We supply workshops that cut structural steel on horizontal bandsaws, and we want our own replacement blade for one common saw size.
Please design an endless metal-cutting bandsaw blade, delivered ready to fit and safe to handle.

1. **Saw fit.** Loop length is 4400 mm, on two 500 mm wheels. The guides take ISO 4875 section 34 x 1.1 mm. Wheel rims and side guides touch the faces up to 28 mm from the back edge. Fixed back-up guides bear on that edge.
2. **Work.** Steel tube, channel, angle and beams, with 20 to 110 mm of steel in the cut, at 30 to 90 m/min under emulsion.
3. **Loads.** 10 kN tension in each run, 1.5 kN cutting pull and 1 kN feed force, with side guides up to 200 mm apart.
4. **Life.** 40 hours of running at top speed without breaking.
5. **Cut.** The slot is no wider than 2.0 mm, and the blade must not bind in it.
6. **Noise.** No steady howl; operators stand beside the saw.
7. **Parcel.** It fits a carton of 600 x 550 x 100 mm inside and weighs at most 1.5 kg without the carton.
8. **Handling.** The teeth must neither cut hands nor be damaged before fitting. Any protection stays on when the parcel is shaken, and comes off by gloved hand without tools.
9. **Storage.** 12 months in an unheated store without rust.
10. **Volume and price.** 3,000 a year, to sell at about 90 dollars.

The maker is a medium-sized metalworking firm with presses, machining, plastics forming, welding, laser cutting, grinding, bending, coating and heat treatment. It has the usual suppliers of steel strip, wire, castings, mouldings, extrusions and packaging.

# The design

## What the saw does to the band

The saw fixes the loop at 4400 mm and the section at 34 x 1.1 mm. What remains open is the steel, the teeth, the joint, the parcel and the tooth protection.

Every lap bends the band over two wheels. At 90 m/min that is 90 / 4.4 x 2 = 41 bends a minute, or about 98,000 in 40 hours. I therefore keep nominal stress under 60% of yield. For spring steel at 48 HRC, with a yield of about 1450 MPa, the limit is 870 MPa.

- **Bending on a wheel:** 210,000 x 1.1 / 501 = 461 MPa.
- **Pull:** the deepest gullet leaves 31.9 mm of width, so 11,500 N / (31.9 x 1.1) = 328 MPa.
- **Together on the wheel:** 789 MPa.
- **Feed between the guides:** 1000 x 200 / 4 = 50,000 Nmm on a section modulus of 187 mm³ gives 267 MPa, or 595 MPa with the pull.

The wheel governs.

## Hard teeth on a band that must bend

The tips must stay hard when hot, while the back must survive the wheels. One steel does not do both well.

| Option | Teeth | Back | Verdict |
|---|---|---|---|
| Carbon steel throughout | Soften at cutting heat | Good | Short life in steel |
| High-speed steel throughout | Good | Too brittle for repeated bending | Breaks |
| Carbide tips on a steel back | Hardest, but chip as they strike thin walls | Good | Too dear for the price aim |
| M42 edge on a spring steel back | 67 HRC, hold their edge hot | 48 HRC, tough | Chosen |

The M42 edge is 1.2 mm high. Gullets are 1.7 to 2.1 mm deep, so each one cuts right through it. The hard steel is left as separate tips, and only the tough back runs unbroken round the loop.

## How many teeth in a beam or a tube wall

I want at least three teeth in the work, so that none snags, and at most about 24, so that each one bites. A 2.5 mm pitch would put 44 teeth in a 110 mm cut. An 8.5 mm pitch would need 25.5 mm of steel to be sure of three.

I choose pitches from 4.2 to 5.3 mm, averaging 4.8 mm. The four longest in a row add up to 19.8 mm, so an unbroken 20 mm cut always holds four teeth. A 110 mm cut holds 24 at most.

Two tube walls of 10 mm ask for more. With pitches of up to 6.4 mm they may hold only two teeth between them, at 1500 / 2 = 750 N each. So no two pitches in a row add up to more than 10 mm: the longest pair makes 9.9 mm. That puts two teeth in each such wall and leaves each tooth 1500 / 4 = 375 N at most. The pitches vary less for it, which the noise test has to cover.

An even pitch would strike at one steady frequency. Here nine different pitches form a group of 43 mm. The loop holds exactly 102 groups, or 918 teeth, so the pattern runs on across the joint.

## A slot wider than the band

A band with straight teeth would rub in its own slot. In each group one tooth stays straight, and eight lean left and right in turn by 0.3 mm. The slot is 1.1 + 2 x 0.3 = 1.7 mm wide.

The lean starts 2.2 mm below the tips, just under the deepest gullet floor. The faces are therefore flat up to 31.8 mm from the back edge, clear of the rims and guides, which stop at 28 mm.

## Tooth shape

Rake is 5 degrees positive. Behind the edge is a relief land of 20 degrees, 0.3 of the pitch long, and then a back at 45 degrees. The gullet radius is 0.29 of the pitch: it curls the chip and leaves no sharp root.

With four teeth sharing 1.5 kN, each takes 375 N. On the smallest tooth the seam between the steels lies 1.2 mm below the tip, where the tooth is 2.2 mm long. The stress there is 6 x 375 x 1.2 / (1.1 x 2.2²) = 507 MPa, under the back's limit. It peaks at about 615 MPa some 0.7 mm below the tip, inside the much stronger M42.

## One joint, in a gullet

A lapped joint would be thicker than the guides allow, so the ends are butt welded and ground flush. A weld through a tooth would put brittle M42 into the joint. I place it 1.5 mm ahead of a straight tooth, in the floor of a 5.3 mm gullet, where there is no M42 left.

The back edge is a full round of 0.55 mm radius, so no corner digs into the back-up guides.

## Getting a 1.4 m hoop into the carton

The open loop is a hoop of 1400 mm. Welded without twist, it folds flat into an odd number of rings.

- **Five rings** average 140 mm radius: 210,000 x 0.55 / 140 = 825 MPa. Real arcs vary, and the tightest would pass the limit.
- **Three rings** have arcs of 193 to 257 mm radius. The tightest sees 598 MPa, so the band springs open undamaged.

Three rings it is. The folded blade measures 520 x 496 x 86 mm. Nothing ties the rings in the model yet; they need a strap, or the sprung band can fly open at unpacking.

## Covering 918 teeth

The steel weighs about 1.24 kg, which leaves some 0.26 kg for protection. A slit PVC hose, 12 mm across with 1 mm walls, would take about 0.2 kg of that. A channel with 0.8 mm walls takes 0.09 kg, and less plastic serves the price.

The channel is 13 mm high and 4 mm wide. Its beaded lips stand 0.7 mm apart when free, so the 1.1 mm band springs each by 0.2 mm. They grip flat steel behind the gullets. The leaning teeth, 1.7 mm across, also catch behind them. The middle of the rounded floor lies 1 mm beyond the tips. One end is spread and laps 80 mm over the other, so no tooth is left bare.

Frost sets that length. From 20 °C down to -10 °C the guard shrinks about 4400 x 30 x 0.00019 = 25 mm more than the steel, so a lap of 5 mm would open and bare some 20 mm of teeth. At -30 °C it is 4400 x 50 x 0.00019 = 42 mm. Extruded plastic also shrinks with age, and the lap has 80 - 42 = 38 mm left for that. In a van at 50 °C the guard grows by 25 mm instead, so the spread end has 30 mm of room beyond the lap.

## Materials and processes

Three thousand blades use 13 km of strip a year, too little to justify our own tooth-milling and hardening line. I buy strip that is already hardened. A laser cuts it regardless of hardness and needs no form cutters.

| Piece | Material | Process | What it asks of the shape |
|---|---|---|---|
| Band | Spring steel strip with M42 edge | Laser-cut teeth, one butt weld annealed and ground, relief lands ground, teeth set, back edge rolled round | One thickness; a repeating group; gullets deeper than the hard edge |
| Tooth guard | LDPE | Bought extruded channel, curved on the bender; lips rolled in warm, one end spread | One section with even walls; a lap at one place only |

Bimetal strip, plain channel and light oil are bought in.

## Order of assembly

1. Cut the teeth and the strip to length.
2. Butt weld, anneal and dress the joint.
3. Grind the relief lands and oil the band.
4. Set the teeth and round the back edge.
5. Press the guard onto the open hoop from one end, and lap its ends.
6. Fold into three rings, strap them and box.

## Check against the brief

| Need | Verdict |
|---|---|
| 1. Saw fit | Met: 4400 mm loop, 34 x 1.1 mm, flat to 31.8 mm from the back edge |
| 2. 20 to 110 mm cuts | Met on tooth count, in an unbroken cut and in two equal walls: 4 to 24 in the work. Missed where the steel is split into more or thinner walls, which may hold only two: they need a finer-toothed blade, or a least wall thickness from the buyer, who hasn't been asked yet; cutting to be tested |
| 3. Loads | Within my limit in the strip on nominal stress only: 789 MPa in the back, against 870, and 507 MPa in the smallest tooth with four sharing the pull. Not shown at the notched gullet floor, at about 1200 MPa, whose fatigue life has to be worked out. Missed at that tooth if more or thinner walls leave only two to share it: 1014 MPa, so that tooth and the others under 2.5 mm at the seam must be lengthened. The softer annealed joint needs a yield of 789 / 0.6 = 1315 MPa, and is to be tested |
| 4. 40 hours | To be tested |
| 5. Slot to 2.0 mm | Met on width: 1.7 mm, with 0.3 mm clearance a side; free running to be tested |
| 6. No steady howl | To be tested; the varied pitch serves it |
| 7. Parcel | Met: 520 x 496 x 86 mm in a carton of 600 x 550 x 100 mm, and 1.34 kg against 1.5 kg |
| 8. Handling | Not yet safe to unpack: the rings still need a strap. Teeth covered all round when packed, and on paper down to -30 °C, where the guard draws back 42 mm of its 80 mm lap; hold and removal to be tested, and so is the lap in the cold |
| 9. Storage | To be tested; the oil film serves it |
| 10. Volume and price | Output of 3,000 a year not shown: 3000 x 918 = 2.75 million lands to grind, still to be timed. Not costed; M42 only at the edge, bought strip and a plain channel serve it |

**Weak spots**

- With the notch effect, I estimate about 1200 MPa at the gullet floor. That is under yield but well above the nominal figure, so it decides fatigue life.
- The twist between wheel and guide adds to the stress, and the annealed joint is softer than the strip. Both belong in the life test. The joint's heat may also soften the nearest tips.
- If only two teeth took the full 1.5 kN, the seam of the smallest would see 1014 MPa. That is under yield but over my limit, which is why no two pitches in a row add up to more than 10 mm. Steel split into more or thinner walls may still leave only two, so the cutting test has to include it. Before release every tooth shorter than 2.5 mm at the seam, not only the smallest at 2.2 mm, must also grow to that length: 6 x 750 x 1.2 / (1.1 x 2.5²) = 785 MPa.
- The teeth are set after hardening. The bend has to form in the tough root without cracking the tip, and this needs proving first.
- Grinding 918 lands one by one is slow, and the main threat to the price aim. A pack-milling and hardening line would be quicker, and is the first change to make if volume grows.

design.py (build123d, millimetres) builds the pieces and their assembly, and ends with product, the parts list, where each made piece names the folder of its shop programs. Its other words: joins: how the copies of a body hold; flexible: thin and springy; order: each copy with the way it comes from, and how far; part_of: the larger machine; in_place: wound, tied or threaded where it sits; yearly: how many are made in a year; spec: the ratings, loads, sizes and flows of such a product.

FILE: design.py
"""Bimetal bandsaw blade 4400 x 34 x 1.1, 5/6 teeth per inch, folded into three rings, with its tooth guard."""

from itertools import accumulate, pairwise
from math import cos, degrees, pi, radians, sin, tan

from build123d import *


# Band, ISO 4875 section 34 x 1.1: its faces run in the saw's side guides, its round back on the back-up guides.
# In the flat, x runs from the butt joint in the cutting direction, y from the band's middle to the teeth, z inward.
LENGTH, WIDTH, THICK = 4400, 34, 1.1
TIP_LINE = WIDTH / 2
EDGE_HEIGHT = 1.2  # of the M42 edge; every gullet is deeper, so the hard tips are islands on the tough back

# Teeth: nine to a group, of varying pitch. No two pitches in a row exceed 10, so a 10 mm wall always holds two teeth.
GROUPS = 102  # a whole number, in each arc of the fold too, so the pattern runs on across the joint
GROUP = LENGTH / GROUPS
PITCHES = (5.3, 4.4, 4.9, 5.0, 4.8, 4.2, 4.7, 5.2, 4.6)
SIDES = (0, 1, -1, 1, -1, 1, -1, 1, -1)  # one straight tooth, then left and right in turn
SET, SET_DEPTH = 0.3, 2.2  # each side, for a kerf of 1.7, bent from the deepest gullet's floor
RAKE, RELIEF, BACK_SLOPE = 5, 20, 45
LAND, GULLET_RADIUS = 0.3, 0.29  # shares of the pitch; the gullet comes out 0.4 of it deep
HONE = 0.05  # the flat on a cutting edge once it is run in
JOINT = 1.5  # ahead of a straight tooth, in the floor of its gullet
TIPS = list(accumulate((pitch * GROUP / sum(PITCHES) for pitch in PITCHES), initial=-JOINT))
GULLETS = [(tip, next_tip - tip) for tip, next_tip in pairwise(TIPS)]  # place and pitch
TEETH = [(n * GROUP + x, pitch, side) for n in range(-1, GROUPS) for (x, pitch), side in zip(GULLETS, SIDES)]

# Guard: a round-bottomed channel that stands clear of the teeth. Its walls lean in to beaded lips, which pinch the band.
GUARD_HEIGHT, GUARD_WIDTH = 13, 4
GUARD_WALL, TIP_ROOM = 0.8, 1
BEAD, NECK, SHOULDER = 1.4, 2.2, 3.7  # the bead's diameter; how far below the rim the lean begins and ends
LIP_GAP = 0.7  # drawn free: the band springs each lip by 0.2, and the set teeth catch behind them
GUARD_BACK = TIP_LINE + TIP_ROOM + GUARD_WALL
# One end laps over the other and stands a step lower; it closes on the band again over LAP_RUN.
# The other end slides in it: out of LAP as the guard shrinks in frost, into LAP_GROWTH in heat.
GUARD_START, LAP, LAP_GROWTH, LAP_STEP, LAP_RUN = 600, 80, 30, 2, 30
LAP_SPREAD = (GUARD_WIDTH - LIP_GAP) / 2 + 0.15
GUARD_END = GUARD_START + LENGTH + LAP

# The fold: the loop is welded without twist, opens to a plain hoop of 1400, and is sprung into three rings at 600 MPa.
# It lies in arcs of equal length, each with its radius and the skew of its axis, by which it climbs or falls.
COIL = [(193, 2.9), (247, 1.1), (231, 0.6), (223, 2.7), (241, 2.1), (226, -0.4),
        (224, -0.5), (222, 0.0), (222, -2.2), (198, -2.0), (257, -2.3), (243, -1.2),
        (224, -2.1), (248, 0.2), (232, 0.2), (231, -0.1), (232, 0.6)]
ARC = LENGTH / len(COIL)
FLAT = 6
POSE = Pos(103, 200, 19.8) * Rot(89.4, -31.1, 179.3)


def along_arc(run, radius, skew):
    """The move from an arc's start: half a flat, a helix, half a flat."""
    lead = min(run, FLAT / 2)
    bent = min(run - lead, ARC - FLAT)
    turn, climb = degrees(bent * cos(radians(skew)) / radius), bent * sin(radians(skew))
    helix = Rot(Z=skew) * Pos(0, -climb, radius) * Rot(Y=-turn) * Pos(Z=-radius) * Rot(Z=-skew)
    return Pos(X=lead) * helix * Pos(X=run - lead - bent)


ARC_STARTS = list(accumulate(COIL, lambda at, arc: Plane(at * along_arc(ARC, *arc)).location, initial=Location()))


def on_band(x):
    """Where the flat's axes at x lie in the folded band."""
    n, run = divmod(x % LENGTH, ARC)
    return ARC_STARTS[int(n)] * along_arc(run, *COIL[int(n)])


def across(x):
    """The plane of the band's section at x."""
    return Plane(on_band(x) * Plane.YZ.location)


def stations(start, end, steps):
    return [start + (end - start) * n / steps for n in range(steps + 1)]


def gullet_corners(pitch):
    """From a tip down its rake face to the root, up the next tooth's back to the knee, and over its relief land."""
    tip, heel = Vector(0, TIP_LINE), Vector(pitch - HONE, TIP_LINE)
    knee = heel - Vector(1, tan(radians(RELIEF))) * LAND * pitch
    rake_face = Axis(tip, Vector(0, 1).rotate(Axis.Z, -RAKE))
    back = Axis(knee, Vector(1, 0).rotate(Axis.Z, BACK_SLOPE))
    return tip, rake_face.intersect(back), knee, heel


def gullet(pitch):
    tip, root, knee, heel = gullet_corners(pitch)
    above_tip, above_heel = tip + (tip - root) / 10, heel + (heel - knee) / 10
    with BuildPart() as room:
        with BuildSketch():
            with BuildLine():
                FilletPolyline(above_tip, root, knee, radius=GULLET_RADIUS * pitch)
                Polyline(knee, above_heel, above_tip)
            make_face()
        extrude(amount=THICK, both=True)
    return room.part


def band_section(lean):
    """A round back, flat faces, and a tooth that bends aside by lean."""
    back, root, half = THICK / 2 - TIP_LINE, TIP_LINE - SET_DEPTH, THICK / 2
    with BuildSketch() as section:
        with BuildLine():
            ThreePointArc((back, half), (-TIP_LINE, 0), (back, -half))
            for z in (-half, half):
                Line((back, z), (root, z))
                Bezier((root, z), (root + SET_DEPTH / 3, z), (TIP_LINE, z + lean))
            Line((TIP_LINE, lean - half), (TIP_LINE, lean + half))
        make_face()
    return section.sketch


def set_strip(start, end):
    """A stretch of strip whose edge leans most at the tips, so that the side of each tooth runs clear behind it."""
    leans = [(start, 0), *((x, side * SET) for x, _, side in TEETH if start < x < end), (end, 0)]
    with BuildPart() as strip:
        loft([across(x) * band_section(lean) for x, lean in leans], ruled=True)
    return strip.part


def toothed(strip):
    """The whole loop of that strip with its gullets cut. In each arc, all groups after the first are a pattern."""
    gullets, stretches = {pitch: gullet(pitch) for _, pitch in GULLETS}, []
    first = -GULLETS[-1][1]  # one pitch behind the joint, so in the floor of a gullet as well
    for arc in pairwise(stations(first, LENGTH + first, len(COIL))):
        starts = stations(*arc, GROUPS // len(COIL))
        for start, end, repeats in ((starts[0], starts[1], starts[:1]), (starts[1], starts[2], starts[1:-1])):
            with BuildPart() as stretch:
                add(strip(start, end))
                add([on_band(x) * gullets[pitch] for x, pitch, _ in TEETH if start - pitch < x < end], mode=Mode.SUBTRACT)
            stretches += [on_band(x) * on_band(start).inverse() * stretch.part for x in repeats]
    return stretches[0].fuse(*stretches[1:], glue=True)


def make_band():
    """One length of bimetal strip, toothed and set, butt welded into a loop at x = 0 and dressed flush there."""
    return toothed(set_strip)


def guard_section(opened=0):
    """Shut on the band (0), or spread over the guard's other end (1)."""
    spread, bottom = opened * LAP_SPREAD, GUARD_BACK + opened * LAP_STEP
    rim, foot = bottom - GUARD_HEIGHT, bottom - GUARD_WIDTH / 2
    lip_z, shoulder_z, foot_z = LIP_GAP / 2 + spread, GUARD_WIDTH / 2 + spread, GUARD_WIDTH / 2 + spread / 2
    outside = [(foot, foot_z), (rim + SHOULDER, shoulder_z), (rim + NECK, lip_z + GUARD_WALL),
               (rim + BEAD, lip_z + GUARD_WALL)]
    inside = [(foot, foot_z - GUARD_WALL), (rim + SHOULDER + GUARD_WALL / 4, shoulder_z - GUARD_WALL),
              (rim + NECK + GUARD_WALL / 4, lip_z), (rim + BEAD / 2, lip_z)]
    with BuildSketch() as section:
        with BuildLine():
            Polyline(outside)
            ThreePointArc(outside[-1], (rim, lip_z + BEAD / 2), inside[-1])
            Polyline(inside)
            mirror(about=Plane.XZ)
            for (y, z), floor in ((outside[0], bottom), (inside[0], bottom - GUARD_WALL)):
                ThreePointArc((y, z), (floor, 0), (y, -z))
        make_face()
    return section.sketch


def along_band(section, start, end):
    """That section along the band, in as many spans as the fold has arcs."""
    spans = []
    for span in pairwise(stations(start, end, len(COIL))):
        with BuildPart() as length:
            with BuildSketch(*map(across, stations(*span, 16))):
                add(section())
            loft()
        spans.append(length.part)
    return spans


def make_tooth_guard():
    closing = GUARD_START + LAP + LAP_GROWTH
    shut = closing + LAP_RUN
    with BuildPart() as lap:
        loft([across(x) * guard_section(1) for x in stations(GUARD_START, closing, 16)])
    with BuildPart() as neck:
        loft([across(x) * guard_section(sin((shut - x) / LAP_RUN * pi / 2) ** 2)
              for x in stations(closing, shut, 18)])
    return lap.part.fuse(neck.part, *along_band(guard_section, shut, GUARD_END), glue=True)


if __name__ == "__main__":
    assembly = Compound(children=[
        POSE * make_band(),  # Band-1
        POSE * make_tooth_guard(),  # Tooth guard-1
    ])

product = {
    "name": "Bimetal bandsaw blade 4400 x 34 x 1.1, 5/6 TPI",
    "yearly": 3000,  # of this length and pitch
    "part_of": "metal-cutting bandsaw",
    "pieces": {
        # Bimetal saw strip: a back of X32CrMoV4-1 at 48 HRC, with one M42 wire at 67 HRC fused along it
        "Band": {"folder": "band", "material": "spring steel", "finish": "#7d786f steel"},
        "Tooth guard": {"folder": "tooth_guard", "material": "LDPE", "finish": "clear", "flexible": True},
    },
    "joins": [["Tooth guard-1", "Band-1", "clamp"]],  # the sprung lips pinch both faces above the gullets
    # The guard goes onto the open hoop, and the fold comes last
    "order": [
        {"put": ["Band-1"]},
        {"put": ["Tooth guard-1"], "in_place": "wound"},  # pressed on along the teeth, from one end
    ],
    # On the saw: 30 to 90 m/min and 10 kN a run. With 1.5 kN of cut and wheels of 500 the back sees 800 MPa nominal.
    "spec": {"size": [520, 496, 86], "grams": 1340, "mates": [["Band-1", "band 34"]]},
}
